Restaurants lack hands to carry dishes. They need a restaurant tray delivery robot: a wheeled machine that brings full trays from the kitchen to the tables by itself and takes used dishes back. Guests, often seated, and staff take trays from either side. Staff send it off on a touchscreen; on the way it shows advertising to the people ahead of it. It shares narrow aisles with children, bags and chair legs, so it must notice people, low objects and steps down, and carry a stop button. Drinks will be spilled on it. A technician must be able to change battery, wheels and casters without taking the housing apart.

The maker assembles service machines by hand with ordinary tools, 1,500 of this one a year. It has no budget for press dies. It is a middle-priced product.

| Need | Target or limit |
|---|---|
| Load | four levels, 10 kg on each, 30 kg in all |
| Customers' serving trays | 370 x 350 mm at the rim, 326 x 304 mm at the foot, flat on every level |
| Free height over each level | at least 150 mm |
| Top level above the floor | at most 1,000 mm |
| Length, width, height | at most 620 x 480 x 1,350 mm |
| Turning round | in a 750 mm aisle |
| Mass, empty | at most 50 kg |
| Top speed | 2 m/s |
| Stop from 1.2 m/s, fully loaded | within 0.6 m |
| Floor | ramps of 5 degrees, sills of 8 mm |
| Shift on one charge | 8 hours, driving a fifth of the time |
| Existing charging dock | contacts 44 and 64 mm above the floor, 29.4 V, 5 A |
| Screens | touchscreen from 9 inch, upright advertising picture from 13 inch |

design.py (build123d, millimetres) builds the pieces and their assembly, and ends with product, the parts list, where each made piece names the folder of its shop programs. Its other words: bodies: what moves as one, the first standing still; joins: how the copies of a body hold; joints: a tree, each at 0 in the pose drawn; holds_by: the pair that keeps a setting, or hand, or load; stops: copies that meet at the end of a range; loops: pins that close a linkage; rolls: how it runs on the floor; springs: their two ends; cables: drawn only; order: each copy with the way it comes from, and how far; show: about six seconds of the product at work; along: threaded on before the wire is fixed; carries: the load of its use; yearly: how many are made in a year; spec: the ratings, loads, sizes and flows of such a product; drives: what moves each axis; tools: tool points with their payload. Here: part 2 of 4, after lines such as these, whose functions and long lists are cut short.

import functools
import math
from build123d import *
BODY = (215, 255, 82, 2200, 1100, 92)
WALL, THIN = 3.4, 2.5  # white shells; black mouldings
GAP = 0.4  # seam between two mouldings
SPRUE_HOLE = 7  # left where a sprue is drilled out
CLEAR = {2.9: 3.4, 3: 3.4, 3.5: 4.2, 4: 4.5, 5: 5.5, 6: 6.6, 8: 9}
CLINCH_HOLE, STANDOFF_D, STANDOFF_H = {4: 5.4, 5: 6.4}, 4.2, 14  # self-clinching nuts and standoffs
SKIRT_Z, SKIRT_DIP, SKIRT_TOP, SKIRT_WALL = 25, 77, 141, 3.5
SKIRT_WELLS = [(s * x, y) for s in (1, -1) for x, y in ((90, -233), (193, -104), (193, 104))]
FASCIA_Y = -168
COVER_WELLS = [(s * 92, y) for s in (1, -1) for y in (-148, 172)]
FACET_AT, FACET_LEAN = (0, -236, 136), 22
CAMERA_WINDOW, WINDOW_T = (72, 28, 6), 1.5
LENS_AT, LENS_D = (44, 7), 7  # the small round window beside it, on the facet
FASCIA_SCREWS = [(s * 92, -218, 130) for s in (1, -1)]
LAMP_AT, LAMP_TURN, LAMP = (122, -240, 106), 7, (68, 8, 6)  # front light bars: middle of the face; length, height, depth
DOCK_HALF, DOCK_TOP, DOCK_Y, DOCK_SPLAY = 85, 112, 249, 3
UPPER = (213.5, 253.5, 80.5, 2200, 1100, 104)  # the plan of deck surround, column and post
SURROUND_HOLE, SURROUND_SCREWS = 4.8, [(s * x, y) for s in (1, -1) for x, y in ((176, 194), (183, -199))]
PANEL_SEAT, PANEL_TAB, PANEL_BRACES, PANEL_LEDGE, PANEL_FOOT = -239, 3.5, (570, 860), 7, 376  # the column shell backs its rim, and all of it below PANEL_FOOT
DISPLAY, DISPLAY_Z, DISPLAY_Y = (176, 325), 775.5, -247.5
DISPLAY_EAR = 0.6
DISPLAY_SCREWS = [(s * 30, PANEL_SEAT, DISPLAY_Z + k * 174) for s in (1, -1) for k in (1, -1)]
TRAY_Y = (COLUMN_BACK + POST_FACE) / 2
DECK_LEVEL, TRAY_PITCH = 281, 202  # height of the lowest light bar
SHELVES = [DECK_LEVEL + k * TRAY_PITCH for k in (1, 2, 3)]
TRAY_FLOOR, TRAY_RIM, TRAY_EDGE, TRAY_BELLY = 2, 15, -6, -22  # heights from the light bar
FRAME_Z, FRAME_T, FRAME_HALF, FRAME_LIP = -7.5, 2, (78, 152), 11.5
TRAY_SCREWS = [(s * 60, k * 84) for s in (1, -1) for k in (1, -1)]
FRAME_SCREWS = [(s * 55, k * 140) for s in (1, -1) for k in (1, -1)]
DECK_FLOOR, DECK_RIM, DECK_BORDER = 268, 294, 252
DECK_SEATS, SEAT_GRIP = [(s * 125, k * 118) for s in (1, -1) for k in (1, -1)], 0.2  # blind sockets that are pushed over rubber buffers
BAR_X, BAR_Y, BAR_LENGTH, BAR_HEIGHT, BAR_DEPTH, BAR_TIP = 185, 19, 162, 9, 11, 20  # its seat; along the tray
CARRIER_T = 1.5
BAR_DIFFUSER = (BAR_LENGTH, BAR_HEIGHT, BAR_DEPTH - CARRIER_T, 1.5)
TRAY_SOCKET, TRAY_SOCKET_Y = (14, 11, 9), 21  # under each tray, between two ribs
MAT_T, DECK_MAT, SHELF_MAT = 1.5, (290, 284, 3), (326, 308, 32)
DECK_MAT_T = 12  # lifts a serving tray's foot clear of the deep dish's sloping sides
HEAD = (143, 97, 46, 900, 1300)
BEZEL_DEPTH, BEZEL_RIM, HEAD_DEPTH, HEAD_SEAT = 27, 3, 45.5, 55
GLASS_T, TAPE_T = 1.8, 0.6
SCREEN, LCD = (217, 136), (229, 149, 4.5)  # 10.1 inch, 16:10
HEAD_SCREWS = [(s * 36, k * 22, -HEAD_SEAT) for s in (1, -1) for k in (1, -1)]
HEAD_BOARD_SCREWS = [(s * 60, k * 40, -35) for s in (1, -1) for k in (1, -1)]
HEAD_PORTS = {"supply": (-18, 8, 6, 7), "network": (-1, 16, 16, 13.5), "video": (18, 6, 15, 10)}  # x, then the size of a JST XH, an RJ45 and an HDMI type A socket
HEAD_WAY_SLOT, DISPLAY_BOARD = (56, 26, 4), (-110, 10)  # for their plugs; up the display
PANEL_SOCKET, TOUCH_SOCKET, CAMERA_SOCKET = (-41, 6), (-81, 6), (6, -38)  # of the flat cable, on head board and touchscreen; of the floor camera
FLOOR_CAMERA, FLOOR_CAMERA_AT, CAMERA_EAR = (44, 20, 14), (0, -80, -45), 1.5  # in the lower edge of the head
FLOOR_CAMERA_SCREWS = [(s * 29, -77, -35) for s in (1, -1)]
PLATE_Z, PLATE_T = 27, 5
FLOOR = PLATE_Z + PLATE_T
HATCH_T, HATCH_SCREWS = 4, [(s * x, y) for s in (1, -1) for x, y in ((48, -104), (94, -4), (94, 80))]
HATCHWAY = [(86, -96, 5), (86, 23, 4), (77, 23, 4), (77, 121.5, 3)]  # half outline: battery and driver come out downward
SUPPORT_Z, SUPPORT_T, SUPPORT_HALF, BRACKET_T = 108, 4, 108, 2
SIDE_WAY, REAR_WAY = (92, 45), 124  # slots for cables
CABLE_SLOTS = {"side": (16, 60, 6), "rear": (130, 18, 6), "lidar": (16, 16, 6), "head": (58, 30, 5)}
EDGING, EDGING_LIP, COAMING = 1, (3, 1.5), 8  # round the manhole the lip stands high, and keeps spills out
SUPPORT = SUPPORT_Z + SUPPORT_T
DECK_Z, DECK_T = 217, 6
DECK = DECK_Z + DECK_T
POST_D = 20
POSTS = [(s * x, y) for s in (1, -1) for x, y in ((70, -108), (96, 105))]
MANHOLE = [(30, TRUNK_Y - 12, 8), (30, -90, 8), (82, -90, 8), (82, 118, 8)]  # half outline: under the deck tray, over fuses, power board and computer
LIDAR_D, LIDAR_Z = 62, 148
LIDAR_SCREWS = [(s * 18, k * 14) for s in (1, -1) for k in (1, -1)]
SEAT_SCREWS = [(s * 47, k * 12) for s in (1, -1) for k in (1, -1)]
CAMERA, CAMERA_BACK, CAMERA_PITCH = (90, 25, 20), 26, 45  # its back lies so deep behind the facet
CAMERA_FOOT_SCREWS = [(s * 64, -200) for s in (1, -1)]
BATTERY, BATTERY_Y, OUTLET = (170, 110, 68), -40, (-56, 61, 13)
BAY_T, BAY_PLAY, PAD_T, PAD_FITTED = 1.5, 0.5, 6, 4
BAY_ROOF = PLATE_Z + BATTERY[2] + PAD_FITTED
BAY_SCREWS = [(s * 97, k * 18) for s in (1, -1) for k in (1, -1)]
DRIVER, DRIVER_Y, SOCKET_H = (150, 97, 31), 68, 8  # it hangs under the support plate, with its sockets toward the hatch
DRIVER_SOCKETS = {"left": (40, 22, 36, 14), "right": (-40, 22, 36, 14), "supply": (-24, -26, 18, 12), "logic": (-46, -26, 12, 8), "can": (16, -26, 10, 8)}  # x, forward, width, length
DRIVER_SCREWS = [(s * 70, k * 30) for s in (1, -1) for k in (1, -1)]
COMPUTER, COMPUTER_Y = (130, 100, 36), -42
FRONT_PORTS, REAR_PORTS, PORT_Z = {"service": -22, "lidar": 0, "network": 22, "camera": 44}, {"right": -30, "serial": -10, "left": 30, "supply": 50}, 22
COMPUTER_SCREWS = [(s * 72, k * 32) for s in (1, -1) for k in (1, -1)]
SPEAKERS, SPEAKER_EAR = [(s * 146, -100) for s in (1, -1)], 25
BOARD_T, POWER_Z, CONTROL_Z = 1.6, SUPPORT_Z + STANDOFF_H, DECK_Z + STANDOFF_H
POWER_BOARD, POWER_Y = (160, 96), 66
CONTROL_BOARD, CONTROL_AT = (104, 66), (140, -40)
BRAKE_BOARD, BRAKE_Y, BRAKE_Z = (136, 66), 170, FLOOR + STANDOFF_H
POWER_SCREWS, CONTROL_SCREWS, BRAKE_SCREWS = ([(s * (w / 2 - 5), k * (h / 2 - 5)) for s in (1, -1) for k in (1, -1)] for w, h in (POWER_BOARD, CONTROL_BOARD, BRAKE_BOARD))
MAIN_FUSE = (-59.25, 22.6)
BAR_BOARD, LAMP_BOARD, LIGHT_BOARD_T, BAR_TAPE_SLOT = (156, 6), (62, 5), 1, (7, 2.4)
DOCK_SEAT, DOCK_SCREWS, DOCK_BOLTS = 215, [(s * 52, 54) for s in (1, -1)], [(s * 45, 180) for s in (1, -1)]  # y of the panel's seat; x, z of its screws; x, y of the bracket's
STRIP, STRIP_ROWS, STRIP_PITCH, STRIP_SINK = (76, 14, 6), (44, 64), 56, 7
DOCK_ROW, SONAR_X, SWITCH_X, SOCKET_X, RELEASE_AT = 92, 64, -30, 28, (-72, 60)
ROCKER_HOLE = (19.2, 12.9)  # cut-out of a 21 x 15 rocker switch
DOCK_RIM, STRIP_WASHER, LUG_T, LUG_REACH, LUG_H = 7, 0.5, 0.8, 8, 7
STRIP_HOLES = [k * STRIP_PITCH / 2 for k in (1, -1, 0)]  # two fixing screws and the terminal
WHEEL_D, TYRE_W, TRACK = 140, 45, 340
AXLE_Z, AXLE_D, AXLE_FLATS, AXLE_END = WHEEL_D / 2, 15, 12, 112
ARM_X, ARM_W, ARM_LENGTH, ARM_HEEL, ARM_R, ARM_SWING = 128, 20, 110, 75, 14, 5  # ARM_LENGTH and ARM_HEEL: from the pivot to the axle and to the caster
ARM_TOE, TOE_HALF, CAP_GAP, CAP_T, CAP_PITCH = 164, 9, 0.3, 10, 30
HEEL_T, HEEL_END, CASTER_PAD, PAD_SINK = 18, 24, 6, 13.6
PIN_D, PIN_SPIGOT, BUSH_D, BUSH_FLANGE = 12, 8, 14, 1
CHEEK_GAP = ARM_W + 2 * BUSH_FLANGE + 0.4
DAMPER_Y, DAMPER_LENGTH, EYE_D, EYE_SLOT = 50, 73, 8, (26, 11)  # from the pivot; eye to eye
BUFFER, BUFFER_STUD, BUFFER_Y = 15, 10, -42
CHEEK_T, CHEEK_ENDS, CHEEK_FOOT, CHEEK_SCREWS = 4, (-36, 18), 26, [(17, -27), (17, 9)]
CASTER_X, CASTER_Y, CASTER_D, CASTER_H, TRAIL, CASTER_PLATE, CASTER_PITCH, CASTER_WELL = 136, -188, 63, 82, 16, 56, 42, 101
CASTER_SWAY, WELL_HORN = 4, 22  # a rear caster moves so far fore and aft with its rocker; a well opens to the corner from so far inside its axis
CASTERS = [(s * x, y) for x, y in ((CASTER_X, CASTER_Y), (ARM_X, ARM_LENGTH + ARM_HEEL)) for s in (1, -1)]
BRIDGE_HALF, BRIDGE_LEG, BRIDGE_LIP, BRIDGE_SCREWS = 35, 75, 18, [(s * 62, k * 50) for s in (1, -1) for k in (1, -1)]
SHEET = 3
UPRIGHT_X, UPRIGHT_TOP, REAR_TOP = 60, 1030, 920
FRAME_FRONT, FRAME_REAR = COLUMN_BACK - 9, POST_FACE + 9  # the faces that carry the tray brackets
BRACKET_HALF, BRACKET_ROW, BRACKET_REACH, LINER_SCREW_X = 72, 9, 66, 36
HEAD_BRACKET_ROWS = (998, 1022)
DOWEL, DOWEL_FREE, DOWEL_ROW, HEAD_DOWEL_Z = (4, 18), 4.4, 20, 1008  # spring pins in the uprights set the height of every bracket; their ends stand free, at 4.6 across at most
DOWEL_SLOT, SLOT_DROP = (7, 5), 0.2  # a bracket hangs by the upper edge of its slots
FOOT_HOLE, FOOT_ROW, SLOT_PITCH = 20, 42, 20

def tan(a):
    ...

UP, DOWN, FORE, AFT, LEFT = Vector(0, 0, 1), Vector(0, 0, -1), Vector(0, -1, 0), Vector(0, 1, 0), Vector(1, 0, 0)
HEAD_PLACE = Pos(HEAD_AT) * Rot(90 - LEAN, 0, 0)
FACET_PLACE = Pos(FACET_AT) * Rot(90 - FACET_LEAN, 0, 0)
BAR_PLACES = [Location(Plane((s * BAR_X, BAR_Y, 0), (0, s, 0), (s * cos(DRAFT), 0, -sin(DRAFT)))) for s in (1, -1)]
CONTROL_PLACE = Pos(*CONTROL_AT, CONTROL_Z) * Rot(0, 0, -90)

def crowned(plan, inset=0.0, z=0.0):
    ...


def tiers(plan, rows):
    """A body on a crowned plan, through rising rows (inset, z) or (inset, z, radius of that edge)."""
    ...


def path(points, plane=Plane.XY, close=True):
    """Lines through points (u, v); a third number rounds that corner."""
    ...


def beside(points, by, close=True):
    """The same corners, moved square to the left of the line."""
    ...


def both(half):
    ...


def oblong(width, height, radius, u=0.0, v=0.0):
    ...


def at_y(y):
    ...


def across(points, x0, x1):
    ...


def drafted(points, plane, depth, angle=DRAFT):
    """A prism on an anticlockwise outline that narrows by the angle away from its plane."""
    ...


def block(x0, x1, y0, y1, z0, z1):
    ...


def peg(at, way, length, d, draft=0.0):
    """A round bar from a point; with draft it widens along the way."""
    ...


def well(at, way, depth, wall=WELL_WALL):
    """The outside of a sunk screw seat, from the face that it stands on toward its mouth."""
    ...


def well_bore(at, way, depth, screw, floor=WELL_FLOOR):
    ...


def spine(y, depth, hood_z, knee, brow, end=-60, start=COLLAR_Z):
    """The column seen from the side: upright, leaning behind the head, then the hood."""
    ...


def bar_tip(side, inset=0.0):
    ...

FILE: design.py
def make_bar_carrier():
    with BuildPart() as carrier:
        add(drafted([p[:2] for p in oblong(BAR_LENGTH + 2, BAR_HEIGHT, 0)], Plane.XY, CARRIER_T, 2))
        add([bar_tip(side) for side in (1, -1)])
        add([bar_tip(side, 1.3) for side in (1, -1)], mode=Mode.SUBTRACT)
        with BuildSketch():  # the lead's way
            SlotOverall(9, 5)
        extrude(amount=2, mode=Mode.SUBTRACT)
    return carrier.part


def diffuser_body(length, height, depth, radius, inset=0.0):
    return drafted(oblong(length - 2 * inset, height - 2 * inset, max(radius - inset, 0.6)), Plane.XY.offset(-inset), depth)


def make_bar_diffuser():
    with BuildPart() as diffuser:
        add(diffuser_body(*BAR_DIFFUSER))
        fillet(diffuser.faces().sort_by(Axis.Z)[-1].edges(), 1)
        add(diffuser_body(*BAR_DIFFUSER, 1.2), mode=Mode.SUBTRACT)
    return diffuser.part


def make_lamp_diffuser():
    with BuildPart() as diffuser:
        add(diffuser_body(*LAMP, 3))
        fillet(diffuser.faces().sort_by(Axis.Z)[-1].edges(), 1)
        add(diffuser_body(*LAMP, 3, 1.2), mode=Mode.SUBTRACT)
    return diffuser.part


def flat_piece(width, height, radius, thickness, holes=(), d=3.2):
    with BuildPart() as piece:
        with BuildSketch():
            RectangleRounded(width, height, radius)
            if holes:
                with Locations(*holes):
                    Circle(d / 2, mode=Mode.SUBTRACT)
        extrude(amount=thickness)
    return piece.part


def make_camera_window():
    return flat_piece(*CAMERA_WINDOW, WINDOW_T)


def make_lens_window():
    with BuildPart() as window:
        with BuildSketch():
            Circle(LENS_D / 2)
        extrude(amount=WINDOW_T)
    return window.part


def make_bar_tape():
    """Holds a bar board, and insulates its tracks from the plated carrier."""
    with BuildPart() as tape:
        with BuildSketch():
            RectangleRounded(*BAR_BOARD, 1)
            SlotOverall(*BAR_TAPE_SLOT, mode=Mode.SUBTRACT)
        extrude(amount=TAPE_T)
    return tape.part


def make_deck_mat():
    return flat_piece(*DECK_MAT, DECK_MAT_T)


def make_shelf_mat():
    return flat_piece(*SHELF_MAT, MAT_T)


def make_battery_pad():
    return flat_piece(140, 56, 5, PAD_T)


def make_power_board():
    with BuildPart() as board:
        add(flat_piece(*POWER_BOARD, 3, BOARD_T, POWER_SCREWS))
        with Locations((*MAIN_FUSE, BOARD_T)):  # the fuse holder's peg
            Hole(1.2)
    return board.part


def make_control_board():
    return flat_piece(*CONTROL_BOARD, 3, BOARD_T, CONTROL_SCREWS)


def make_brake_board():
    return flat_piece(*BRAKE_BOARD, 3, BOARD_T, BRAKE_SCREWS)


def make_bar_board():
    return flat_piece(*BAR_BOARD, 1, LIGHT_BOARD_T)


def make_lamp_board():
    return flat_piece(*LAMP_BOARD, 1.5, LIGHT_BOARD_T)


def dock_body(inset=0.0):
    outline = both([(DOCK_HALF, DOCK_TOP, 8), (DOCK_HALF + (DOCK_TOP - SKIRT_Z) * tan(DOCK_SPLAY), SKIRT_Z + 1, 3)])[::-1]
    outline = [(*p[:2], max(p[2], 0.8)) for p in beside(outline, inset)]
    return drafted(outline, at_y(DOCK_Y - DOCK_RIM - inset), -DOCK_RIM, 2)


def make_dock_panel():
    seats = [(x, DOCK_SEAT, z) for x, z in DOCK_SCREWS]
    with BuildPart() as panel:
        add(dock_body())
        add(dock_body(THIN), mode=Mode.SUBTRACT)
        add([well(p, AFT, DOCK_Y - 1 - p[1]) for p in seats])
        add(block(-4, 4, DOCK_Y - DOCK_RIM, DOCK_Y - DOCK_RIM + 2, SKIRT_Z + 0.8, SKIRT_Z + 2))  # gate pad
        add([well_bore(p, AFT, 40, 4) for p in seats], mode=Mode.SUBTRACT)
        with BuildSketch(at_y(DOCK_Y)):
            with Locations((SONAR_X, DOCK_ROW), (-SONAR_X, DOCK_ROW)):
                Circle(9.1)
            with Locations((0, DOCK_ROW)):
                Circle(6.1)
            with Locations((SWITCH_X, DOCK_ROW)):
                Rectangle(*ROCKER_HOLE)
            with Locations(RELEASE_AT):
                Rectangle(*ROCKER_HOLE, rotation=90)
            with Locations((SOCKET_X, DOCK_ROW)):
                Circle(4.1)
            with Locations(*[(s * STRIP_PITCH / 2, z) for z in STRIP_ROWS for s in (1, -1)]):
                Circle(CLEAR[3] / 2)
            with Locations(*[(-LUG_REACH / 2, z) for z in STRIP_ROWS]):  # each lug lies on the back of its strip, with no plastic in the joint
                RectangleRounded(LUG_REACH + 12, 10, 3)
        extrude(amount=THIN + 1, mode=Mode.SUBTRACT)
    return panel.part


def make_charging_strip():
    with BuildPart() as strip:
        with BuildSketch():
            RectangleRounded(*STRIP)
        extrude(amount=SHEET)
        with Locations(*[(x, 0, SHEET) for x in STRIP_HOLES]):
            CounterSinkHole(CLEAR[3] / 2, STRIP_SINK / 2, counter_sink_angle=90)
    return strip.part


# ---------------------------------------------------------------- sheet metal

def folded(line, t, plane, w0, w1):
    """A strip of thickness t along a middle line, bent at each corner on an inside radius of t."""
    line = [p if k in (0, len(line) - 1) else (*p, 1.5 * t) for k, p in enumerate(line)]
    section = path(beside(line, t / 2, False) + beside(line, -t / 2, False)[::-1], plane.offset(w0))
    return Solid.extrude(Face(section), plane.z_dir * (w1 - w0))


def hat(half, height, foot, t):
    """The middle line of a hat section: outer half width, outer height, outer half width over the feet."""
    return both([(foot, t / 2), (half - t / 2, t / 2), (half - t / 2, height - t / 2)])


def shifted(points, x=0.0, y=0.0):
    return [(u + x, v + y) for u, v in points]


CHEEK_PLACES = [(s * (ARM_X + x), s) for s in (1, -1) for x in (CHEEK_GAP / 2, -CHEEK_GAP / 2 - CHEEK_T)]  # both feet of a side point outward
CHEEK_BOLTS = [(x + s * u, v + ARM_LENGTH) for x, s in CHEEK_PLACES for u, v in CHEEK_SCREWS]
BRIDGE_BOLTS = shifted(BRIDGE_SCREWS, y=CASTER_Y)
CASTER_BOLTS = [(s * CASTER_PITCH / 2, k * CASTER_PITCH / 2) for s in (1, -1) for k in (1, -1)]
PAD_BOLTS = [(0, k * CAP_PITCH / 2) for k in (1, -1)]
SPEAKER_SCREWS = [(x + s * SPEAKER_EAR, y) for x, y in SPEAKERS for s in (1, -1)]
BUFFERS = [(s * ARM_X, BUFFER_Y) for s in (1, -1)]
POWER_STANDOFFS, CONTROL_STANDOFFS = shifted(POWER_SCREWS, y=POWER_Y), [tuple((CONTROL_PLACE * Pos(p)).position)[:2] for p in CONTROL_SCREWS]
BRAKE_STANDOFFS = shifted(BRAKE_SCREWS, y=BRAKE_Y)
TONGUE_HOLES = [(x, TRAY_Y + y - FRAME_FRONT) for x, y in FRAME_SCREWS if y < 0]
UPRIGHT_Y, REAR_Y = FRAME_FRONT - SLOT_PITCH, FRAME_REAR + SLOT_PITCH / 2
UPRIGHT_PLACES = [Pos(s * UPRIGHT_X, UPRIGHT_Y, DECK) * Rot(0, 0, s * 90) for s in (1, -1)] + [Pos(0, REAR_Y, DECK)]  # the foot stands on its -y face
CORE_BOLTS = [tuple((place * Pos(k * SLOT_PITCH / 2, 0)).position)[:2] for place in UPRIGHT_PLACES for k in (1, -1)]
FOOT_BOLTS = [tuple((place * Pos(k * SLOT_PITCH / 2, -SLOT_PITCH / 2 - FOOT_HOLE)).position)[:2] for place in UPRIGHT_PLACES for k in (1, -1)]


def make_bottom_plate():
    x, y, notch = TRACK / 2, WHEEL_D / 2 + 2, CAP_PITCH / 2 + 11
    inner, outer = x - TYRE_W / 2 - 3.5, x + TYRE_W / 2 + 3.5
    wheel_well = [(inner, -y, 6), (outer, -y, 6), (outer, y, 6), (inner, y, 6), (inner, notch, 6), (AXLE_END - 2, notch, 6), (AXLE_END - 2, -notch, 6), (inner, -notch, 6)]  # wheel and axle cap come out downward
    corners = [(u - math.copysign(WELL_HORN, u), v + math.copysign(CASTER_SWAY, v)) for u, v in CASTERS]  # outside these the casters' wells are open
    with BuildPart() as plate:
        with BuildSketch() as sketch:
            add(Face(crowned(BODY, 6.5)))
            add([Face(path(both(HATCHWAY))), *[Rot(0, 0, turn) * Face(path(wheel_well)) for turn in (0, 180)]], mode=Mode.SUBTRACT)
            with Locations(*CASTERS[2:]):
                SlotOverall(CASTER_WELL + 2 * CASTER_SWAY, CASTER_WELL, rotation=90, mode=Mode.SUBTRACT)
            with Locations(*[(u + math.copysign(CASTER_WELL / 2, u), v + math.copysign(CASTER_WELL / 2, v)) for u, v in corners]):
                Rectangle(CASTER_WELL, CASTER_WELL, mode=Mode.SUBTRACT)
            with Locations((0, DOCK_Y + 2)):
                RectangleRounded(2 * DOCK_HALF + 18, 20, 4, mode=Mode.SUBTRACT)
            holes = {CASTER_WELL: CASTERS[:2], 30: SPEAKERS, CLEAR[8]: POSTS, CLEAR[5]: CHEEK_BOLTS, 5: BRIDGE_BOLTS + DOCK_BOLTS,
                     4: SKIRT_WELLS + BUFFERS + SPEAKER_SCREWS + HATCH_SCREWS + shifted(BAY_SCREWS, y=BATTERY_Y)}
            for d, points in holes.items():
                with Locations(*points):
                    Circle(d / 2, mode=Mode.SUBTRACT)
            fillet([p for p in sketch.vertices() if any(min(p.X / u, p.Y / v) > 0.999 for u, v in corners)], 3)
        extrude(amount=PLATE_T)
    return plate.part


def make_hatch():
    """Carries the battery; nothing is wired to it."""
    with BuildPart() as hatch:
        with BuildSketch():
            add(Face(path(both([(58, -112, 5), (58, -99, 3), (90, -99, 5), (90, -13, 4), (102, -13, 5), (102, 90, 5), (84, 90, 4), (84, 125, 5)]))))
            with Locations(*HATCH_SCREWS):
                Circle(CLEAR[4] / 2, mode=Mode.SUBTRACT)
        extrude(amount=HATCH_T)
    return hatch.part


def make_support_plate():
    x, tip = SUPPORT_HALF, ARM_X + 12
    ear = [(x, BUFFER_Y - 80, 20), (tip, BUFFER_Y - 14, 10), (tip, BUFFER_Y + 14, 10), (x, BUFFER_Y + 70, 20)]  # the wheel's bump stop
    tail = [(x, 184, 8), (50, DOCK_Y - DOCK_RIM - GAP, 8)]  # backs the dock panel's top edge
    with BuildPart() as plate:
        with BuildSketch():
            add(Face(path(both([(x, -214, 8), *ear, *tail]))))
            with Locations(*[(s * SIDE_WAY[0], SIDE_WAY[1]) for s in (1, -1)]):
                RectangleRounded(*CABLE_SLOTS["side"], mode=Mode.SUBTRACT)
            with Locations((0, REAR_WAY)):
                RectangleRounded(*CABLE_SLOTS["rear"], mode=Mode.SUBTRACT)
            with Locations((0, 186)):
                RectangleRounded(100, 64, 14, mode=Mode.SUBTRACT)
            holes = {CLEAR[8]: POSTS, STANDOFF_D: POWER_STANDOFFS,
                     4: COVER_WELLS + BUFFERS + CAMERA_FOOT_SCREWS + shifted(SEAT_SCREWS, y=FASCIA_Y) + shifted(COMPUTER_SCREWS, y=COMPUTER_Y) + shifted(DRIVER_SCREWS, y=DRIVER_Y)}
            for d, points in holes.items():
                with Locations(*points):
                    Circle(d / 2, mode=Mode.SUBTRACT)
        extrude(amount=SUPPORT_T)
    return plate.part


def make_deck_plate():
    with BuildPart() as plate:
        with BuildSketch():
            add(Face(crowned(UPPER, 6)))
            add(Face(path(both(MANHOLE))), mode=Mode.SUBTRACT)
            for d, points in {CLEAR[8]: POSTS, CLEAR[5]: CORE_BOLTS, SURROUND_HOLE: SURROUND_SCREWS, STANDOFF_D: CONTROL_STANDOFFS, 5: FOOT_BOLTS, 4: shifted(DECK_SEATS, y=TRAY_Y)}.items():
                with Locations(*points):
                    Circle(d / 2, mode=Mode.SUBTRACT)
        extrude(amount=DECK_T)
    return plate.part


def make_caster_bridge():
    height, reach = CASTER_H + SHEET - FLOOR, CASTER_X + 29
    with BuildPart() as bridge:
        add(folded(hat(BRIDGE_HALF, height, BRIDGE_HALF + 23, SHEET), SHEET, Plane.YZ, -reach, reach))
        with BuildSketch(Plane.XZ):  # the forks swing under the ends
            for s in (1, -1):
                add(Face(path([(s * BRIDGE_LEG, -1), (s * (reach + 1), -1), (s * (reach + 1), height - BRIDGE_LIP), (s * BRIDGE_LEG, height - BRIDGE_LIP, 8)])))
        extrude(amount=70, both=True, mode=Mode.SUBTRACT)
        with BuildSketch():
            with Locations(*BRIDGE_SCREWS):
                Circle(CLEAR[5] / 2)
        extrude(amount=SHEET, mode=Mode.SUBTRACT)
        with BuildSketch(Plane.XY.offset(height)):
            with Locations(*shifted(CASTER_BOLTS, CASTER_X), *shifted(CASTER_BOLTS, -CASTER_X)):
                Circle(CLINCH_HOLE[5] / 2)
        extrude(amount=-SHEET, mode=Mode.SUBTRACT)
    return bridge.part


def make_dock_bracket():
    """Its web carries the dock panel, and its foot the brake board."""
    y, half = DOCK_SEAT - SHEET / 2, BRAKE_BOARD[0] / 2 + 2
    with BuildPart() as bracket:
        add(folded([(BRAKE_Y - BRAKE_BOARD[1] / 2 - 2, SHEET / 2), (y, SHEET / 2), (y, DOCK_SCREWS[0][1] + 10 - FLOOR)], SHEET, Plane.YZ, -half, half))
        with BuildSketch():
            for d, points in {CLEAR[5]: DOCK_BOLTS, STANDOFF_D: BRAKE_STANDOFFS}.items():
                with Locations(*points):
                    Circle(d / 2)
        extrude(amount=SHEET, mode=Mode.SUBTRACT)
        add([peg((x, DOCK_SEAT, z - FLOOR), FORE, SHEET, CLINCH_HOLE[4]) for x, z in DOCK_SCREWS], mode=Mode.SUBTRACT)
    return bracket.part


def make_cheek(hand=1):
    """Carries the pivot and the damper's upper eye; origin on the face away from its foot, under the pivot."""
    pivot, eye, (front, rear) = AXLE_Z - FLOOR, AXLE_Z + DAMPER_LENGTH - FLOOR, CHEEK_ENDS
    outline = [(front, -1), (rear, -1), (rear, pivot + 14, 20), (-25, eye + 11, 20), (-DAMPER_Y - 11, eye + 11, 9), (-DAMPER_Y - 11, eye - 10, 9), (front, eye - 10, 8)]
    with BuildPart() as cheek:
        add(folded([(hand * CHEEK_FOOT, CHEEK_T / 2), (hand * CHEEK_T / 2, CHEEK_T / 2), (hand * CHEEK_T / 2, eye + 15)], CHEEK_T, Plane.XZ, -80, 80))
        add(across(outline, -40, 40), mode=Mode.INTERSECT)
        with BuildSketch(Plane.YZ):
            with Locations((0, pivot), (-DAMPER_Y, eye)):
                Circle((PIN_SPIGOT + 0.2) / 2)
        extrude(amount=CHEEK_T, both=True, mode=Mode.SUBTRACT)
        with BuildSketch():
            with Locations(*[(hand * u, v) for u, v in CHEEK_SCREWS]):  # tapped M5
                Circle(2.5)
        extrude(amount=CHEEK_T, mode=Mode.SUBTRACT)
    return cheek.part


def make_left_cheek():
    return make_cheek(1)


def make_right_cheek():
    return make_cheek(-1)


def make_axle_cap():
    with BuildPart() as cap:
        with BuildSketch():
            RectangleRounded(ARM_W, CAP_PITCH + 18, 3)
            with Locations((0, CAP_PITCH / 2), (0, -CAP_PITCH / 2)):
                Circle(CLEAR[6] / 2, mode=Mode.SUBTRACT)
        extrude(amount=CAP_T)
    return cap.part

def make_caster_pad():
    """Joins a rear caster to the heel of its rocker; z = 0 is the face for the caster."""
    with BuildPart() as pad:
        add(flat_piece(CASTER_PLATE, CASTER_PLATE, 5, CASTER_PAD, CASTER_BOLTS, 5))
        with Locations(Plane.XY.rotated((180, 0, 0))):
            with Locations(*PAD_BOLTS):
                CounterSinkHole(CLEAR[6] / 2, PAD_SINK / 2, counter_sink_angle=90)
    return pad.part


def make_battery_bay():
    height, x, y = BAY_ROOF + BAY_T - FLOOR, BATTERY[0] / 2 + BAY_PLAY + BAY_T, BATTERY[1] / 2 + BAY_PLAY + BAY_T / 2
    with BuildPart() as bay:
        add(folded(hat(x, height, x + 17, BAY_T), BAY_T, Plane.XZ, -32, 32))
        add(folded(both([(y, height - 20), (y, height - BAY_T / 2)]), BAY_T, Plane.YZ, -28, 28))
        with BuildSketch():
            with Locations(*BAY_SCREWS):
                Circle(CLEAR[4] / 2)
        extrude(amount=BAY_T, mode=Mode.SUBTRACT)
    return bay.part


def make_lidar_seat():
    height = LIDAR_Z - SUPPORT
    with BuildPart() as seat:
        add(folded(hat(36, height, 54, BRACKET_T), BRACKET_T, Plane.XZ, -21, 21))
        with BuildSketch():
            with Locations(*SEAT_SCREWS):
                Circle(CLEAR[4] / 2)
            with Locations(*LIDAR_SCREWS):
                Circle(CLEAR[3] / 2)
            RectangleRounded(*CABLE_SLOTS["lidar"])
        extrude(amount=height, mode=Mode.SUBTRACT)
    return seat.part


CAMERA_PLACE = FACET_PLACE * Pos(0, 0, -CAMERA_BACK)


def make_camera_bracket():
    t = BRACKET_T
    z, y, rear = SUPPORT + t / 2, FASCIA_SCREWS[0][1] + t / 2, -192
    top = (CAMERA_PLACE * Pos(0, 10, -t / 2)).position
    with BuildPart() as bracket:
        add(block(-104, 104, y + 9, rear, SUPPORT, SUPPORT + t))
        add([folded([(rear, z), (y, z), (y, FASCIA_SCREWS[0][2] + 8)], t, Plane.YZ, x, x + 24) for x in (-104, 80)])
        add(folded([(rear, z), (top.Y - (top.Z - z) * tan(FACET_LEAN), z), (top.Y, top.Z)], t, Plane.YZ, -34, 34))
        with BuildSketch(Plane.XY.offset(SUPPORT)):
            with Locations(*CAMERA_FOOT_SCREWS):
                Circle(CLEAR[4] / 2)
        extrude(amount=t, mode=Mode.SUBTRACT)
        add([peg(p, AFT, t, CLEAR[4]) for p in FASCIA_SCREWS], mode=Mode.SUBTRACT)
        add([CAMERA_PLACE * peg((s * CAMERA_PITCH / 2, 0, 1), DOWN, t + 2, CLEAR[3]) for s in (1, -1)], mode=Mode.SUBTRACT)
    return bracket.part


def make_upright_foot():
    """Origin at the middle of the upright's end."""
    y = -SLOT_PITCH / 2
    with BuildPart() as foot:
        add(folded([(y - FOOT_HOLE - 9, SHEET / 2), (y - SHEET / 2, SHEET / 2), (y - SHEET / 2, FOOT_ROW + 12)], SHEET, Plane.YZ, -SLOT_PITCH, SLOT_PITCH))
        for k in (1, -1):
            add([peg((k * SLOT_PITCH / 2, y - FOOT_HOLE, 0), UP, SHEET, CLEAR[5]), peg((k * SLOT_PITCH / 2, y, FOOT_ROW), FORE, SHEET, CLEAR[5])], mode=Mode.SUBTRACT)
    return foot.part


def make_tray_bracket():
    """Fits both front uprights or the rear one; origin on their face, at the height of the light bar."""
    z = FRAME_Z - FRAME_T - SHEET / 2
    with BuildPart() as bracket:
        add(folded([(SHEET / 2, DOWEL_ROW + 7), (SHEET / 2, z), (BRACKET_REACH, z)], SHEET, Plane.YZ, -BRACKET_HALF, BRACKET_HALF))
        with BuildSketch(Plane.XZ):
            for x, d in ((UPRIGHT_X, CLEAR[5]), (SLOT_PITCH / 2, CLEAR[5]), (LINER_SCREW_X, CLINCH_HOLE[4])):
                with Locations((x, BRACKET_ROW), (-x, BRACKET_ROW)):
                    Circle(d / 2)
            with Locations(*[(s * x, DOWEL_ROW - SLOT_DROP) for x in (UPRIGHT_X, SLOT_PITCH / 2) for s in (1, -1)]):
                SlotOverall(*DOWEL_SLOT)
        extrude(amount=-SHEET, mode=Mode.SUBTRACT)
        with BuildSketch(Plane.XY.offset(z - SHEET)):
            with Locations(*TONGUE_HOLES):
                Circle(CLINCH_HOLE[5] / 2)
        extrude(amount=2 * SHEET, mode=Mode.SUBTRACT)
    return bracket.part


def make_tray_frame():
    """Two flanged rails and three crossbars in one sheet."""
    x, y = FRAME_HALF
    with BuildPart() as frame:
        add(folded(both([(x - FRAME_T / 2, FRAME_Z - FRAME_LIP), (x - FRAME_T / 2, FRAME_Z - FRAME_T / 2)]), FRAME_T, Plane.XZ, -y, y))
        with BuildSketch(Plane.XY.offset(FRAME_Z)):
            with Locations((0, 68), (0, -68)):
                RectangleRounded(100, 108, 10)
            with Locations(*FRAME_SCREWS):
                SlotOverall(CLEAR[5] + 2, CLEAR[5], rotation=90)
            with Locations(*TRAY_SCREWS):
                Circle(CLEAR[3.5] / 2)
            Circle(SPRUE_HOLE / 2)
        extrude(amount=-FRAME_T, mode=Mode.SUBTRACT)
    return frame.part


def make_head_bracket():
    y = FRAME_FRONT - 2 * SLOT_PITCH - SHEET / 2
    knee = spine(y, HEAD_SEAT + SHEET / 2, 0, 0, 0)[1][:2]
    top = (HEAD_PLACE * Pos(0, 34, -HEAD_SEAT - SHEET / 2)).position
    with BuildPart() as bracket:
        add(folded([(y, HEAD_BRACKET_ROWS[0] - 10), knee, (top.Y, top.Z)], SHEET, Plane.YZ, -BRACKET_HALF, BRACKET_HALF))
        with BuildSketch(at_y(y)):
            with Locations(*[(s * UPRIGHT_X, z) for z in HEAD_BRACKET_ROWS for s in (1, -1)]):
                Circle(CLEAR[5] / 2)
            with Locations(*[(s * UPRIGHT_X, HEAD_DOWEL_Z - SLOT_DROP) for s in (1, -1)]):
                SlotOverall(*DOWEL_SLOT)
        extrude(amount=SHEET, both=True, mode=Mode.SUBTRACT)
        with BuildSketch(Plane(HEAD_PLACE).offset(-HEAD_SEAT)):
            with Locations(*[p[:2] for p in HEAD_SCREWS]):
                Circle(CLEAR[4] / 2)
            RectangleRounded(*CABLE_SLOTS["head"])
        extrude(amount=SHEET + 1, both=True, mode=Mode.SUBTRACT)
    return bracket.part


# ---------------------------------------------------------------- turned, milled and sawn pieces

LOWER_POST, UPPER_POST, POST_STUD, POST_THREAD, POST_HOLE = SUPPORT_Z - FLOOR, DECK_Z - SUPPORT, 14, 16, 22
PIN_PLAY, PIN_END, PIN_THREAD, RELIEF = 0.04, CHEEK_T - 0.5, 12.5, (3.1, 2.5)  # relief of the stud: radius, width
CORE_D, CORE_THREAD, TOMMY_D, BORE_CHAMFER = 4.2, 18, 6, 0.4
HEEL_Z = CASTER_H + CASTER_PAD - AXLE_Z  # the underside of the rocker's heel, from the pivot
ARM_THREADS = [y + k * CAP_PITCH / 2 for y in (ARM_LENGTH, -ARM_HEEL) for k in (-1, 1)]  # M6, for the axle cap and the caster pad
REAR_DOWELS = [z + DOWEL_ROW - DECK for z in SHELVES]
FRONT_DOWELS = [*REAR_DOWELS, HEAD_DOWEL_Z - DECK]


def turned(profile):
    with BuildPart() as piece:
        with BuildSketch(Plane.XZ):
            add(Face(path(profile)))
        revolve(axis=Axis.Z)
    return piece.part


def tapped_end(z, way):
    """The M8 hole in the end of a post, from the axis out to the face."""
    return [(0, z - way * (POST_HOLE + 2)), (3.4, z - way * POST_HOLE), (3.4, z - way * POST_THREAD), (4, z - way * POST_THREAD), (4, z)]


def make_lower_post():
    r, h = POST_D / 2, LOWER_POST
    return turned([*tapped_end(0, -1), (r - 0.5, 0), (r, 0.5), (r, h - 0.5), (r - 0.5, h), *tapped_end(h, 1)[::-1]])


def make_upper_post():
    r, h = POST_D / 2, UPPER_POST
    with BuildPart() as post:
        add(turned([(0, -POST_STUD), (3, -POST_STUD), (4, 1 - POST_STUD), (4, -RELIEF[1]), (RELIEF[0], -RELIEF[1]), (RELIEF[0], 0), (r - 0.5, 0), (r, 0.5), (r, h - 0.5), (r - 0.5, h), *tapped_end(h, 1)[::-1]]))
        add(peg((-r, 0, h / 2), LEFT, POST_D, TOMMY_D), mode=Mode.SUBTRACT)  # for a tommy bar
    return post.part


def make_pivot_pin():
    r, s, h = (PIN_D - PIN_PLAY) / 2, PIN_SPIGOT / 2, CHEEK_GAP / 2
    half = [(2.1, h + PIN_END - PIN_THREAD), (2.5, h + PIN_END - PIN_THREAD), (2.5, h + PIN_END), (s - 0.3, h + PIN_END), (s, h + PIN_END - 0.3), (s, h), (r - 0.5, h), (r, h - 0.5)]
    return turned(half + [(x, -z) for x, z in reversed(half)])


def arm_outline():
    """Seen from the side; the pivot is the origin, and y runs to the toe, which plays between two buffers."""
    y, seat, slot, tip = ARM_LENGTH, CAP_GAP - AXLE_FLATS / 2, AXLE_D / 2 + 0.05, -ARM_HEEL - HEEL_END
    beam = [(-12, -ARM_R, 12), (DAMPER_Y + 14, -ARM_R, 6), (y - 27, seat, 6), (y - slot, seat), (y - slot, AXLE_FLATS / 2, 3), (y + slot, AXLE_FLATS / 2, 3), (y + slot, seat),
            (y + 26, seat, 6), (y + 33, -TOE_HALF, 6), (ARM_TOE, -TOE_HALF, 3), (ARM_TOE, TOE_HALF, 3), (y + 32, TOE_HALF, 6), (y + 22, ARM_R, 6)]
    heel = [(-6, ARM_R, 12), (-30, HEEL_Z + HEEL_T, 12), (tip, HEEL_Z + HEEL_T, 4), (tip, HEEL_Z, 2), (-42, HEEL_Z, 6)]
    return beam + heel


def make_swing_arm():
    with BuildPart() as arm:
        with BuildSketch(Plane.YZ):
            add(Face(path(arm_outline())))
            Circle(BUSH_D / 2, mode=Mode.SUBTRACT)
            with Locations((DAMPER_Y, 0)):
                Circle(EYE_D / 2, mode=Mode.SUBTRACT)
        extrude(amount=ARM_W / 2, both=True)
        chamfer([e for e in arm.edges().filter_by(GeomType.CIRCLE) if e.is_closed], BORE_CHAMFER)
        with BuildSketch():
            with Locations((0, DAMPER_Y)):
                SlotOverall(*EYE_SLOT, rotation=90)
            with Locations(*[(0, y) for y in ARM_THREADS]):
                Circle(3)
        extrude(amount=HEEL_Z + HEEL_T, both=True, mode=Mode.SUBTRACT)
    return arm.part


def profile_section():
    """20 x 40 aluminium profile with 6 mm slots: its outline and its middle void."""
    slot = both([(3.1, 0), (3.1, 1.8), (5.5, 1.8), (5.5, 3.4), (2.8, 6.1)])[::-1]
    side = [(x + u, v - 10) for x in (-10, 10) for u, v in slot] + [(20, -10, 1.5)] + [(20 - v, u) for u, v in slot] + [(20, 10, 1.5)]
    void = [(2.7, -8.2), (2.7, -6.2), (6.1, -2.8), (6.1, 2.8), (2.7, 6.2), (2.7, 8.2)]
    return side + [(-p[0], -p[1], *p[2:]) for p in side], both(void)


def make_upright(length, dowels):
    outline, void = profile_section()
    with BuildPart() as bar:
        with BuildSketch():
            add(Face(path(outline), [path(void)]))
            with Locations((SLOT_PITCH / 2, 0), (-SLOT_PITCH / 2, 0)):
                Circle(CORE_D / 2, mode=Mode.SUBTRACT)
        extrude(amount=length)
        add([peg((k * SLOT_PITCH / 2, 0, 0), UP, CORE_THREAD, 5) for k in (1, -1)], mode=Mode.SUBTRACT)
        add([peg(at, way, depth, DOWEL[0]) for at, way, depth in dowels], mode=Mode.SUBTRACT)
    return bar.part


FRONT_DRILLING = [((-SLOT_PITCH, 0, z), LEFT, 2 * SLOT_PITCH) for z in FRONT_DOWELS]  # right through, so that it fits either side
REAR_DRILLING = [((k * SLOT_PITCH / 2, -SLOT_PITCH / 2, z), AFT, SLOT_PITCH) for z in REAR_DOWELS for k in (1, -1)]


def make_front_upright():
    return make_upright(UPRIGHT_TOP - DECK, FRONT_DRILLING)


def make_rear_upright():
    return make_upright(REAR_TOP - DECK, REAR_DRILLING)



def ring(inner, outer, z0, z1):
    return turned([(inner / 2, z0), (outer / 2, z0), (outer / 2, z1), (inner / 2, z1)])


def make_motor_stator():
    """Axle, wound stator and encoder head of the hub motor; z points outward from the middle of the tyre."""
    end, shoulder = AXLE_END - TRACK / 2, ARM_X + ARM_W / 2 - TRACK / 2
    with BuildPart() as stator:
        add(turned([(4, end), (AXLE_D / 2, end), (AXLE_D / 2, -12), (10, -12), (10, -2), (34, -2), (34, -11), (52, -11), (52, 11), (34, 11), (34, 2), (10, 2), (10, 10), (AXLE_D / 2, 10), (AXLE_D / 2, 19), (0, 19), (0, -6), (4, -6)]))
        with PolarLocations(44, 27):
            Box(12, 4, 24, mode=Mode.SUBTRACT)
        add(block(14, 30, -9, 9, -9, -2))
        add([block(-10, 10, k * AXLE_FLATS / 2, k * 10, end, shoulder) for k in (1, -1)], mode=Mode.SUBTRACT)
    return stator.part


def make_motor_rotor():
    """Hub with magnet ring and both covers."""
    return turned([(8, -22.5), (50, -22.5), (54, -20), (59, -20), (59, 20), (54, 20), (50, 22.5), (0, 22.5), (0, 20), (14, 20), (14, 19), (16, 19), (16, 10), (20, 10), (20, 18.5), (50, 17), (55.5, 15), (55.5, 11), (52.5, 11),
                   (52.5, -11), (55.5, -11), (55.5, -15), (50, -17), (20, -18.5), (20, -12), (16, -12), (16, -21), (8, -21)])


def make_tyre():
    return turned([(59, -TYRE_W / 2), (AXLE_Z, -TYRE_W / 2, 7), (AXLE_Z, TYRE_W / 2, 7), (59, TYRE_W / 2)])


def make_wheel_bearing():  # 6002-2RS
    return ring(AXLE_D + 0.06, 32, 0, 9)


def make_bush():
    return turned([(PIN_D / 2, -8), (BUSH_D / 2 - 0.4, -8), (BUSH_D / 2, -7.4), (BUSH_D / 2, 0), (10, 0), (10, BUSH_FLANGE), (PIN_D / 2, BUSH_FLANGE)])


SPRING_SEATS = (20, DAMPER_LENGTH - 15)
SPRING_D, SPRING_WIRE, SPRING_TURNS, SPRING_FREE, SPRING_RATE = 22.5, 2, 8, 54, 2.3  # N/mm: 37 N as fitted, which adds 12 N to the load on the tyre


def make_damper_body():
    """Origin in the lower eye."""
    top = SPRING_SEATS[1]
    with BuildPart() as body:
        add(turned([(3.05, 30), (7, 30), (7, top - 2), (9, top - 2), (9, top), (13, top), (13, top + 2.5), (6, top + 2.5), (6, DAMPER_LENGTH - 6), (0, DAMPER_LENGTH - 6), (0, top - 2), (3.05, top - 2)]))
        add(peg((0.3 - CHEEK_GAP / 2, 0, DAMPER_LENGTH), LEFT, CHEEK_GAP - 0.6, 18))
        add(peg((-20, 0, DAMPER_LENGTH), LEFT, 40, PIN_D), mode=Mode.SUBTRACT)
    return body.part


def make_damper_rod():
    low = SPRING_SEATS[0]
    with BuildPart() as rod:
        add(turned([(0, 5), (4, 5), (4, low - 2.5), (13, low - 2.5), (13, low), (9, low), (9, low + 2), (3, low + 2), (3, 48), (0, 48)]))
        add(peg((-5.3, 0, 0), LEFT, 10.6, 15))
        add(peg((-20, 0, 0), LEFT, 40, EYE_D + 0.06), mode=Mode.SUBTRACT)
    return rod.part


def make_damper_spring():
    fitted = SPRING_SEATS[1] - SPRING_SEATS[0]
    coil = Edge.make_helix(fitted / SPRING_TURNS, fitted, SPRING_D / 2)
    with BuildPart() as spring:
        with BuildSketch(Plane(coil @ 0, z_dir=coil % 0)):
            Circle(SPRING_WIRE / 2)
        sweep(path=coil, is_frenet=True)
        add(block(-20, 20, -20, 20, 0, fitted), mode=Mode.INTERSECT)  # ground ends
    return spring.part


def make_buffer():
    return turned([(0, -BUFFER_STUD), (2, -BUFFER_STUD), (2, 0), (BUFFER / 2, 0), (BUFFER / 2, BUFFER), (0, BUFFER)])


def make_caster_plate():
    """Origin on the floor, on the swivel axis."""
    with BuildPart() as plate:
        add(Pos(0, 0, CASTER_H - 3) * flat_piece(CASTER_PLATE, CASTER_PLATE, 5, 3, CASTER_BOLTS, CLEAR[5]))
        add(turned([(0, CASTER_H - 14), (9, CASTER_H - 14), (9, CASTER_H - 12), (5, CASTER_H - 12), (5, CASTER_H - 6), (19, CASTER_H - 6), (19, CASTER_H - 3), (0, CASTER_H - 3)]))
    return plate.part


def make_caster_fork():
    r, top = CASTER_D / 2, CASTER_H - 6.05
    with BuildPart() as fork:
        add(peg((0, 0, top), DOWN, 5.9, 42))
        add([across([(-15, top - 1), (-15, top - 7), (TRAIL - 5, r - 7, 6), (TRAIL + 9, r - 7, 7), (TRAIL + 7, r + 10), (15, top - 7), (15, top - 1)], s * 11, s * 13.5) for s in (1, -1)])
        add(peg((-15, TRAIL, r), LEFT, 30, 6))
        add(peg((0, 0, top), DOWN, 8, 10.1), mode=Mode.SUBTRACT)
    return fork.part


def make_caster_wheel():
    r = CASTER_D / 2
    return turned([(3.03, -10.8), (7, -10.8), (7, -6), (r - 10, -6), (r - 10, -10), (r, -10, 4), (r, 10, 4), (r - 10, 10), (r - 10, 6), (7, 6), (7, 10.8), (3.03, 10.8)])


def boxed(size, radius=3.0):
    return flat_piece(size[0], size[1], radius, size[2])


def make_battery():
    with BuildPart() as pack:
        add(boxed(BATTERY, 5))
        with Locations(OUTLET):
            Box(20, 6, 12, align=(Align.CENTER, Align.MAX, Align.CENTER))
    return pack.part


def make_motor_driver():
    w, l, h = DRIVER
    with BuildPart() as driver:
        add(flat_piece(w, l, 3, 3, DRIVER_SCREWS, CLEAR[4]))
        add(boxed((w - 26, l, h)))
        for x, y, *size in DRIVER_SOCKETS.values():
            with Locations((x, y, h + SOCKET_H / 2)):
                Box(*size, SOCKET_H)
    return driver.part


def make_computer():
    w, l, h = COMPUTER
    with BuildPart() as computer:
        add(flat_piece(w + 26, l - 20, 3, 2, COMPUTER_SCREWS, CLEAR[4]))
        add(boxed(COMPUTER))
        with Locations((0, 0, h)):  # fins and fan
            with GridLocations(0, 8, 1, 11):
                Box(w + 2, 4, 14, mode=Mode.SUBTRACT)
            Cylinder(28, 16, mode=Mode.SUBTRACT)
        add(peg((0, 0, h - 9), UP, 8, 22))
        with Locations(*[(x, k * l / 2, PORT_Z) for k, ports in ((-1, FRONT_PORTS), (1, REAR_PORTS)) for x in ports.values()]):
            Box(14, 6, 8)
    return computer.part


def make_lidar():
    r = LIDAR_D / 2
    with BuildPart() as lidar:
        add(turned([(0, 0), (r, 0), (r, 22), (r - 3, 24), (r - 5, 44), (r - 4, 44), (r - 4, 49, 3), (0, 49)]))
        add([peg((x, y, 0), UP, 7, 3) for x, y in LIDAR_SCREWS], mode=Mode.SUBTRACT)
    return lidar.part


def make_depth_camera():
    with BuildPart() as camera:
        add(boxed(CAMERA, 11))
        with Locations(*[(x, 0, CAMERA[2]) for x in (-24, -8, 8, 24)]):  # two imagers, projector, colour lens
            Hole(4.5, 2)
        with Locations((LENS_AT[0] - 4, LENS_AT[1] - 3, CAMERA[2])):  # light sensor
            Hole(2, 2)
        add([peg((s * CAMERA_PITCH / 2, 0, 0), UP, 6, 3) for s in (1, -1)], mode=Mode.SUBTRACT)
    return camera.part


def make_floor_camera():
    """It looks along -y: 33 degrees ahead of straight down, at the floor from 0.1 to 1.9 m before the skirt."""
    (w, l, h), (_, y, z) = FLOOR_CAMERA, FLOOR_CAMERA_AT
    u, v, ear = FLOOR_CAMERA_SCREWS[0]
    with BuildPart() as camera:
        add(boxed(FLOOR_CAMERA, 2))
        add(Pos(0, v - y, ear - z) * flat_piece(2 * u + 7, 8, 3, CAMERA_EAR, [(u, 0), (-u, 0)], CLEAR[2.9]))
        add([peg((s * 9, -l / 2, h / 2), AFT, 1, 8) for s in (1, -1)], mode=Mode.SUBTRACT)  # lamp and lens
    return camera.part


def make_tray_socket():
    """z = 0 is its adhesive base; the leads of both light bars are crimped into it."""
    w, l, h = TRAY_SOCKET
    with BuildPart() as socket:
        add(Pos(0, 0, -h) * boxed(TRAY_SOCKET, 1))
        add([block(-4, 4, -2.5, 2.5, -h, 1 - h), block(-1, 1, 0, 4, -h, 1 - h)], mode=Mode.SUBTRACT)  # mouth and key
    return socket.part


def make_speaker():
    with BuildPart() as speaker:
        add(flat_piece(2 * SPEAKER_EAR + 10, 12, 5, 3, [(SPEAKER_EAR, 0), (-SPEAKER_EAR, 0)], CLEAR[4]))
        add(boxed((38, 44, 24), 5))
        add(turned([(0, 0), (15, 0), (5, 5), (0, 4)]), mode=Mode.SUBTRACT)
    return speaker.part


def snap_in(d, depth):
    """A round sensor that snaps into the dock panel; z = 0 is the panel's face."""
    r = d / 2
    return turned([(0, -depth), (r, -depth), (r, -THIN - 4), (r + 0.6, -THIN - 0.05), (r, -THIN - 0.05), (r, 0), (r + 2, 0), (r + 1.5, 1.5), (0, 1.5)])


def rocker_switch():
    with BuildPart() as switch:
        add([block(-10.5, 10.5, -7.5, 7.5, 0, 2), block(-9.5, 9.5, -6.35, 6.35, -11, 0), block(-4, 4, -2.4, 2.4, -17, -11)])
        with BuildSketch(Plane.XZ):
            add(Face(path([(-8, 2), (8, 2), (8, 5), (0, 3), (-8, 3)])))
            for s in (1, -1):
                add(Face(path([(s * 9, -THIN - 0.05), (s * 10.1, -THIN - 0.05), (s * 9, -9)])))
        extrude(amount=4, both=True)
    return switch.part


def make_charge_socket():
    return turned([(0, -13), (3.25, -13), (3.25, -8), (4, -8), (4, 0), (5, 0), (5, 2), (2.9, 2), (2.9, -7), (1, -7), (1, 0), (0, 0)])


def make_stop_button():
    return turned([(0, -27), (9.5, -27), (9.5, -13), (11, -13), (11, 0), (14.5, 0), (14.5, 4), (8, 5), (8, 8), (15, 9), (15, 15, 4), (0, 17)])


def make_touch_glass():
    with BuildPart() as glass:
        with BuildSketch():
            add(Face(crowned(HEAD, BEZEL_RIM + 0.5)))
        extrude(amount=-GLASS_T)
    return glass.part


def make_touch_panel():
    with BuildPart() as panel:
        add([Pos(0, 0, -LCD[2]) * boxed((*LCD[:2], LCD[2] - 0.3), 1), Pos(0, 0, -0.3) * boxed((*SCREEN, 0.3), 0.5)])
        with Locations((*TOUCH_SOCKET, -LCD[2] - 1)):
            Box(6, 26, 2)
    return panel.part


def make_head_board():
    with BuildPart() as board:
        add(flat_piece(132, 92, 3, BOARD_T, [p[:2] for p in HEAD_BOARD_SCREWS]))
        add([block(-25, 15, -20, 20, BOARD_T, 11), block(28, 52, -28, -8, BOARD_T, 4)])  # heat sink, radio
        add([Pos(*PANEL_SOCKET, BOARD_T) * boxed((6, 26, 2), 0.5), Pos(*CAMERA_SOCKET, BOARD_T) * boxed((10, 5, 6), 0.5)])
        add([block(x - w / 2, x + w / 2, -l / 2, l / 2, -h, 0) for x, w, l, h in HEAD_PORTS.values()])
    return board.part


def make_display():
    """z = 0 is its glass."""
    w, h = DISPLAY
    back = DISPLAY_Y - PANEL_SEAT
    with BuildPart() as display:
        add([Pos(0, 0, -2.7) * boxed((w, h, 2.7), 1.2), Pos(0, 0, back) * boxed((w + 6, h + 7, -back - 2.7), 1)])
        add([Pos(x, math.copysign(h / 2 + 7, z - DISPLAY_Z), back - DISPLAY_EAR) * flat_piece(12, 18, 2, DISPLAY_EAR, [(0, z - DISPLAY_Z - math.copysign(h / 2 + 7, z - DISPLAY_Z))], CLEAR[2.9]) for x, _, z in DISPLAY_SCREWS])
        add(block(-40, 40, *DISPLAY_BOARD, back - 10, back))  # driver board
    return display.part


# ---------------------------------------------------------------- standard parts

EYE_THREAD, EYE_WASHER, CLAMP_MIDDLE = 11, 1.6, 5


@functools.cache
def screw(kind, d, length):
    r, button = d / 2, min(0.95 * d, 7)
    heads = {"ISO7380": [(button, 0), (button, 0.08 * d), (0.9 * button, 0.22 * d), (0.4 * button, 0.55 * d)],
             "ISO4762": [(d * 5 / 6, 0), (d * 5 / 6, 0.9 * d), (0.75 * d, d)],
             "TAPPING": [(0.945 * d, 0), (0.945 * d, 0.48 * d), (0.63 * d, 0.83 * d)],
             "ISO10642": [(r, -0.62 * d), (1.12 * d, 0)]}[kind]
    tip = [(0.1 * d, -length), (r, 0.8 * d - length)] if kind == "TAPPING" else [(0.38 * d, -length), (r, 0.12 * d - length)]
    top = heads[-1][1]
    with BuildPart() as part:
        add(turned([(0, -length), *tip, *([] if kind == "ISO10642" else [(r, 0)]), *heads, (0, top)]))
        with BuildSketch(Plane.XY.offset(top)):
            RegularPolygon(0.33 * d, 6)
        extrude(amount=-0.35 * d, mode=Mode.SUBTRACT)
    return part.part


def nut(d, flats, height):
    with BuildPart() as part:
        with BuildSketch():
            RegularPolygon(flats / 2, 6, major_radius=False)
            Circle(d / 2, mode=Mode.SUBTRACT)
        extrude(amount=height)
    return part.part


def make_slot_nut():
    """M5, for a 6 mm slot; z = 0 is the face of the profile, y runs along the slot. Its sprung ball keeps it where it is pushed."""
    with BuildPart() as part:
        with BuildSketch(at_y(5)):
            add(Face(path(both([(3.2, -5.4), (5, -3.6), (5, -1.8), (2.9, -1.8), (2.9, -0.8)]))))
        extrude(amount=13)
        with Locations((0, -5.5, -4.6)):
            Sphere(1.5)
        add(peg((0, 0, 0), DOWN, 6, 5), mode=Mode.SUBTRACT)
    return part.part


def make_eye_bolt():  # ISO 7379 shoulder screw
    r = EYE_D / 2 - 0.01
    with BuildPart() as bolt:
        add(turned([(0, -ARM_W - EYE_THREAD), (2.4, -ARM_W - EYE_THREAD), (3, 0.6 - ARM_W - EYE_THREAD), (3, -ARM_W), (r, -ARM_W), (r, 0), (6.5, 0), (6.5, 5), (6, 5.5), (0, 5.5)]))
        with BuildSketch(Plane.XY.offset(5.5)):
            RegularPolygon(2, 6, major_radius=False)
        extrude(amount=-3.3, mode=Mode.SUBTRACT)
    return bolt.part


def lock_nut(d, flats, hexagon, height):  # ISO 10511
    with BuildPart() as part:
        add([nut(d, flats, hexagon), ring(d, 0.94 * flats, hexagon, height)])
    return part.part


def make_dowel():  # ISO 8752 spring pin, pressed in to the stop of a setting punch; z = 0 is the face of the profile
    # drawn without its slit
    r, free, low = DOWEL[0] / 2, DOWEL_FREE / 2, SHEET - DOWEL[1]
    return turned([(r - 0.8, low), (r - 0.3, low), (r, low + 0.7), (r, -6), (free, 0), (free, SHEET - 0.7), (free - 0.3, SHEET), (free - 0.8, SHEET), (free - 0.8, 0), (r - 0.8, -6)])


def clinch_nut(d):
    body, shank = {4: 7.9, 5: 8.7}[d] / 2, CLINCH_HOLE[d] / 2
    return turned([(d / 2, -0.9), (shank, -0.9), (shank, 0), (body, 0), (body, 2), (d / 2, 2)])


def make_ring_lug():
    """Flag type: its barrel stands beside the nut."""
    with BuildPart() as lug:
        add([Pos(LUG_REACH / 2, 0) * flat_piece(LUG_REACH + 6, 6, 2.9, LUG_T, [(-LUG_REACH / 2, 0)]), peg((LUG_REACH, 0, 0), UP, LUG_H, 4.4)])
    return lug.part


def edging(outline, thickness, height=EDGING_LIP[1]):
    """Rubber angle that lines a cut opening; z = 0 is the face on which its lip lies."""
    # a cut strip whose ends butt, drawn as a closed ring
    lip = EDGING_LIP[0]
    with BuildPart() as trim:
        add([Solid.extrude(Face(path(outline)), DOWN * thickness), Solid.extrude(Face(path(beside(outline, -lip))), UP * height)])
        add(Solid.extrude(Face(path(beside(outline, EDGING), Plane.XY.offset(height))), DOWN * (height + thickness)), mode=Mode.SUBTRACT)
    return trim.part


def make_cable_clamp():
    """z = 0 is its adhesive base."""
    # drawn shut, without its hinge and latch
    with BuildPart() as clamp:
        with BuildSketch(Plane.XZ):
            with Locations((0, CLAMP_MIDDLE)):
                RectangleRounded(56, 2 * CLAMP_MIDDLE, 1.5)
                RectangleRounded(50, 2 * CLAMP_MIDDLE - 3, 1, mode=Mode.SUBTRACT)
        extrude(amount=7, both=True)
    return clamp.part


# ---------------------------------------------------------------- what it carries

SERVING, PLATE_PITCH, PLATES_AT, CUP_AT = (185, 174, 46, 4000, 8000), 11.5, (70, -30), (106, 120)


def make_serving_tray():
    with BuildPart() as tray:
        add(tiers(SERVING, [(22, 0, 6), (4, 21), (0, 22), (0, 24)]))
        add(tiers(SERVING, [(23.2, 2.5, 4), (4.5, 25)]), mode=Mode.SUBTRACT)
    return tray.part


def make_plate():
    """Each stands with its foot ring in the one below."""
    return turned([(0, PLATE_PITCH - 4), (52, PLATE_PITCH - 4), (52, 0), (58, 0), (58, PLATE_PITCH - 4), (90, PLATE_PITCH - 4, 20), (110, 25), (107, 27), (88.5, PLATE_PITCH, 16), (0, PLATE_PITCH)])


def make_cup():
    return turned([(0, 0), (28, 0), (41, 32, 50), (41, 114), (38, 114), (38, 32, 47), (27, 6), (0, 6)])


# ---------------------------------------------------------------- where the copies lie

def level(points, z):
    return [(x, y, z) for x, y in points]


def seated(points, way, lift=0.0, frame=Location()):
    """Places whose z axis points along the way, so far from each point."""
    return [frame * Location(Plane(Vector(p) + way * lift, z_dir=way)) for p in points]


SIDES = (1, -1)
PIVOTS = [(s * ARM_X, ARM_LENGTH, AXLE_Z) for s in SIDES]
LOW_EYES = [(x, y - DAMPER_Y, z) for x, y, z in PIVOTS]
HIGH_EYES = [(x, y, z + DAMPER_LENGTH) for x, y, z in LOW_EYES]
PINS = [p for pair in zip(PIVOTS, HIGH_EYES) for p in pair]
HUBS = [Location(Plane((s * TRACK / 2, 0, AXLE_Z), (0, s, 0), (s, 0, 0))) for s in SIDES]
CAP_Z = AXLE_Z - AXLE_FLATS / 2 - CAP_T
CASTER_AXLES = [(x, y + TRAIL, CASTER_D / 2) for x, y in CASTERS]
SHELF_PLACES = [Pos(0, TRAY_Y, z) for z in SHELVES]
BRACKET_PLACES = [place for z in SHELVES for place in (Pos(0, FRAME_FRONT, z), Pos(0, FRAME_REAR, z) * Rot(0, 0, 180))]
BARS = [Pos(0, TRAY_Y, z) * place for z in (DECK_LEVEL, *SHELVES) for place in BAR_PLACES]
BAR_BOARDS = [bar * Pos(0, 0, CARRIER_T + TAPE_T) * Rot(0, 0, 180 * (k % 2)) for k, bar in enumerate(BARS)]  # on both sides the 12 V pad lies forward, at the red lead
DOCK_PLACE = Location(Plane((0, DOCK_Y, 0), (-1, 0, 0), AFT))  # x runs to the robot's right
STRIP_BOLTS = [(x, DOCK_Y, z) for x in STRIP_HOLES for z in STRIP_ROWS]
SLOT_PLACES = [place * Location(Plane((k * SLOT_PITCH / 2, -SLOT_PITCH / 2, FOOT_ROW), (1, 0, 0), FORE)) for place in UPRIGHT_PLACES for k in SIDES]
SLOT_PLACES += [place * Location(Plane((s * x, 0, BRACKET_ROW), (-1, 0, 0), AFT)) for place, x in zip(BRACKET_PLACES, (UPRIGHT_X, SLOT_PITCH / 2) * 3) for s in SIDES]
SLOT_PLACES += [Location(Plane((s * UPRIGHT_X, FRAME_FRONT - 2 * SLOT_PITCH, z), (1, 0, 0), FORE)) for z in HEAD_BRACKET_ROWS for s in SIDES]
DOWEL_PLACES = [place * Location(Plane((s * x, 0, DOWEL_ROW), z_dir=AFT)) for place, x in zip(BRACKET_PLACES, (UPRIGHT_X, SLOT_PITCH / 2) * 3) for s in SIDES]
DOWEL_PLACES += seated([(s * UPRIGHT_X, FRAME_FRONT - 2 * SLOT_PITCH, HEAD_DOWEL_Z) for s in SIDES], FORE)
EYES = [Location(Plane(p, z_dir=LEFT * s)) for p, s in zip(LOW_EYES, SIDES)]  # z points outward
CASTER_HOLES = [(x + u, y + v, CASTER_H) for x, y in CASTERS for u, v in CASTER_BOLTS]
BRIDGE_HOLES = CASTER_HOLES[:2 * len(CASTER_BOLTS)]
DOCK_HOLES = [(x, DOCK_SEAT, z) for x, z in DOCK_SCREWS]
M5_CLINCHES = seated(BRIDGE_HOLES, UP, SHEET) + [place for bracket in BRACKET_PLACES for place in seated(level(TONGUE_HOLES, FRAME_Z - FRAME_T), DOWN, SHEET, bracket)]
M4_CLINCHES = seated(DOCK_HOLES, FORE, SHEET) + [place for bracket in BRACKET_PLACES for place in seated([(s * LINER_SCREW_X, 0, BRACKET_ROW) for s in SIDES], FORE, 0, bracket)]
LUGS = [Location(Plane((0, DOCK_Y, z), -LEFT, FORE)) for z in STRIP_ROWS]

STRIP_WASHERS = [place for p in STRIP_BOLTS for place in seated([p], FORE, THIN if p[0] else LUG_T)]
TRAY_SOCKETS = [(0, TRAY_Y + TRAY_SOCKET_Y, z - THIN) for z in (DECK_FLOOR, *[z + TRAY_FLOOR for z in SHELVES])]
STANDOFFS = level(POWER_STANDOFFS, SUPPORT_Z) + level(CONTROL_STANDOFFS, DECK_Z) + level(BRAKE_STANDOFFS, FLOOR)
DECK_BUFFERS = level(shifted(DECK_SEATS, y=TRAY_Y), DECK)
MAT_TOP = TRAY_FLOOR + MAT_T
TOP_LOAD = SHELF_PLACES[2] * Pos(0, 0, MAT_TOP + 2.5)
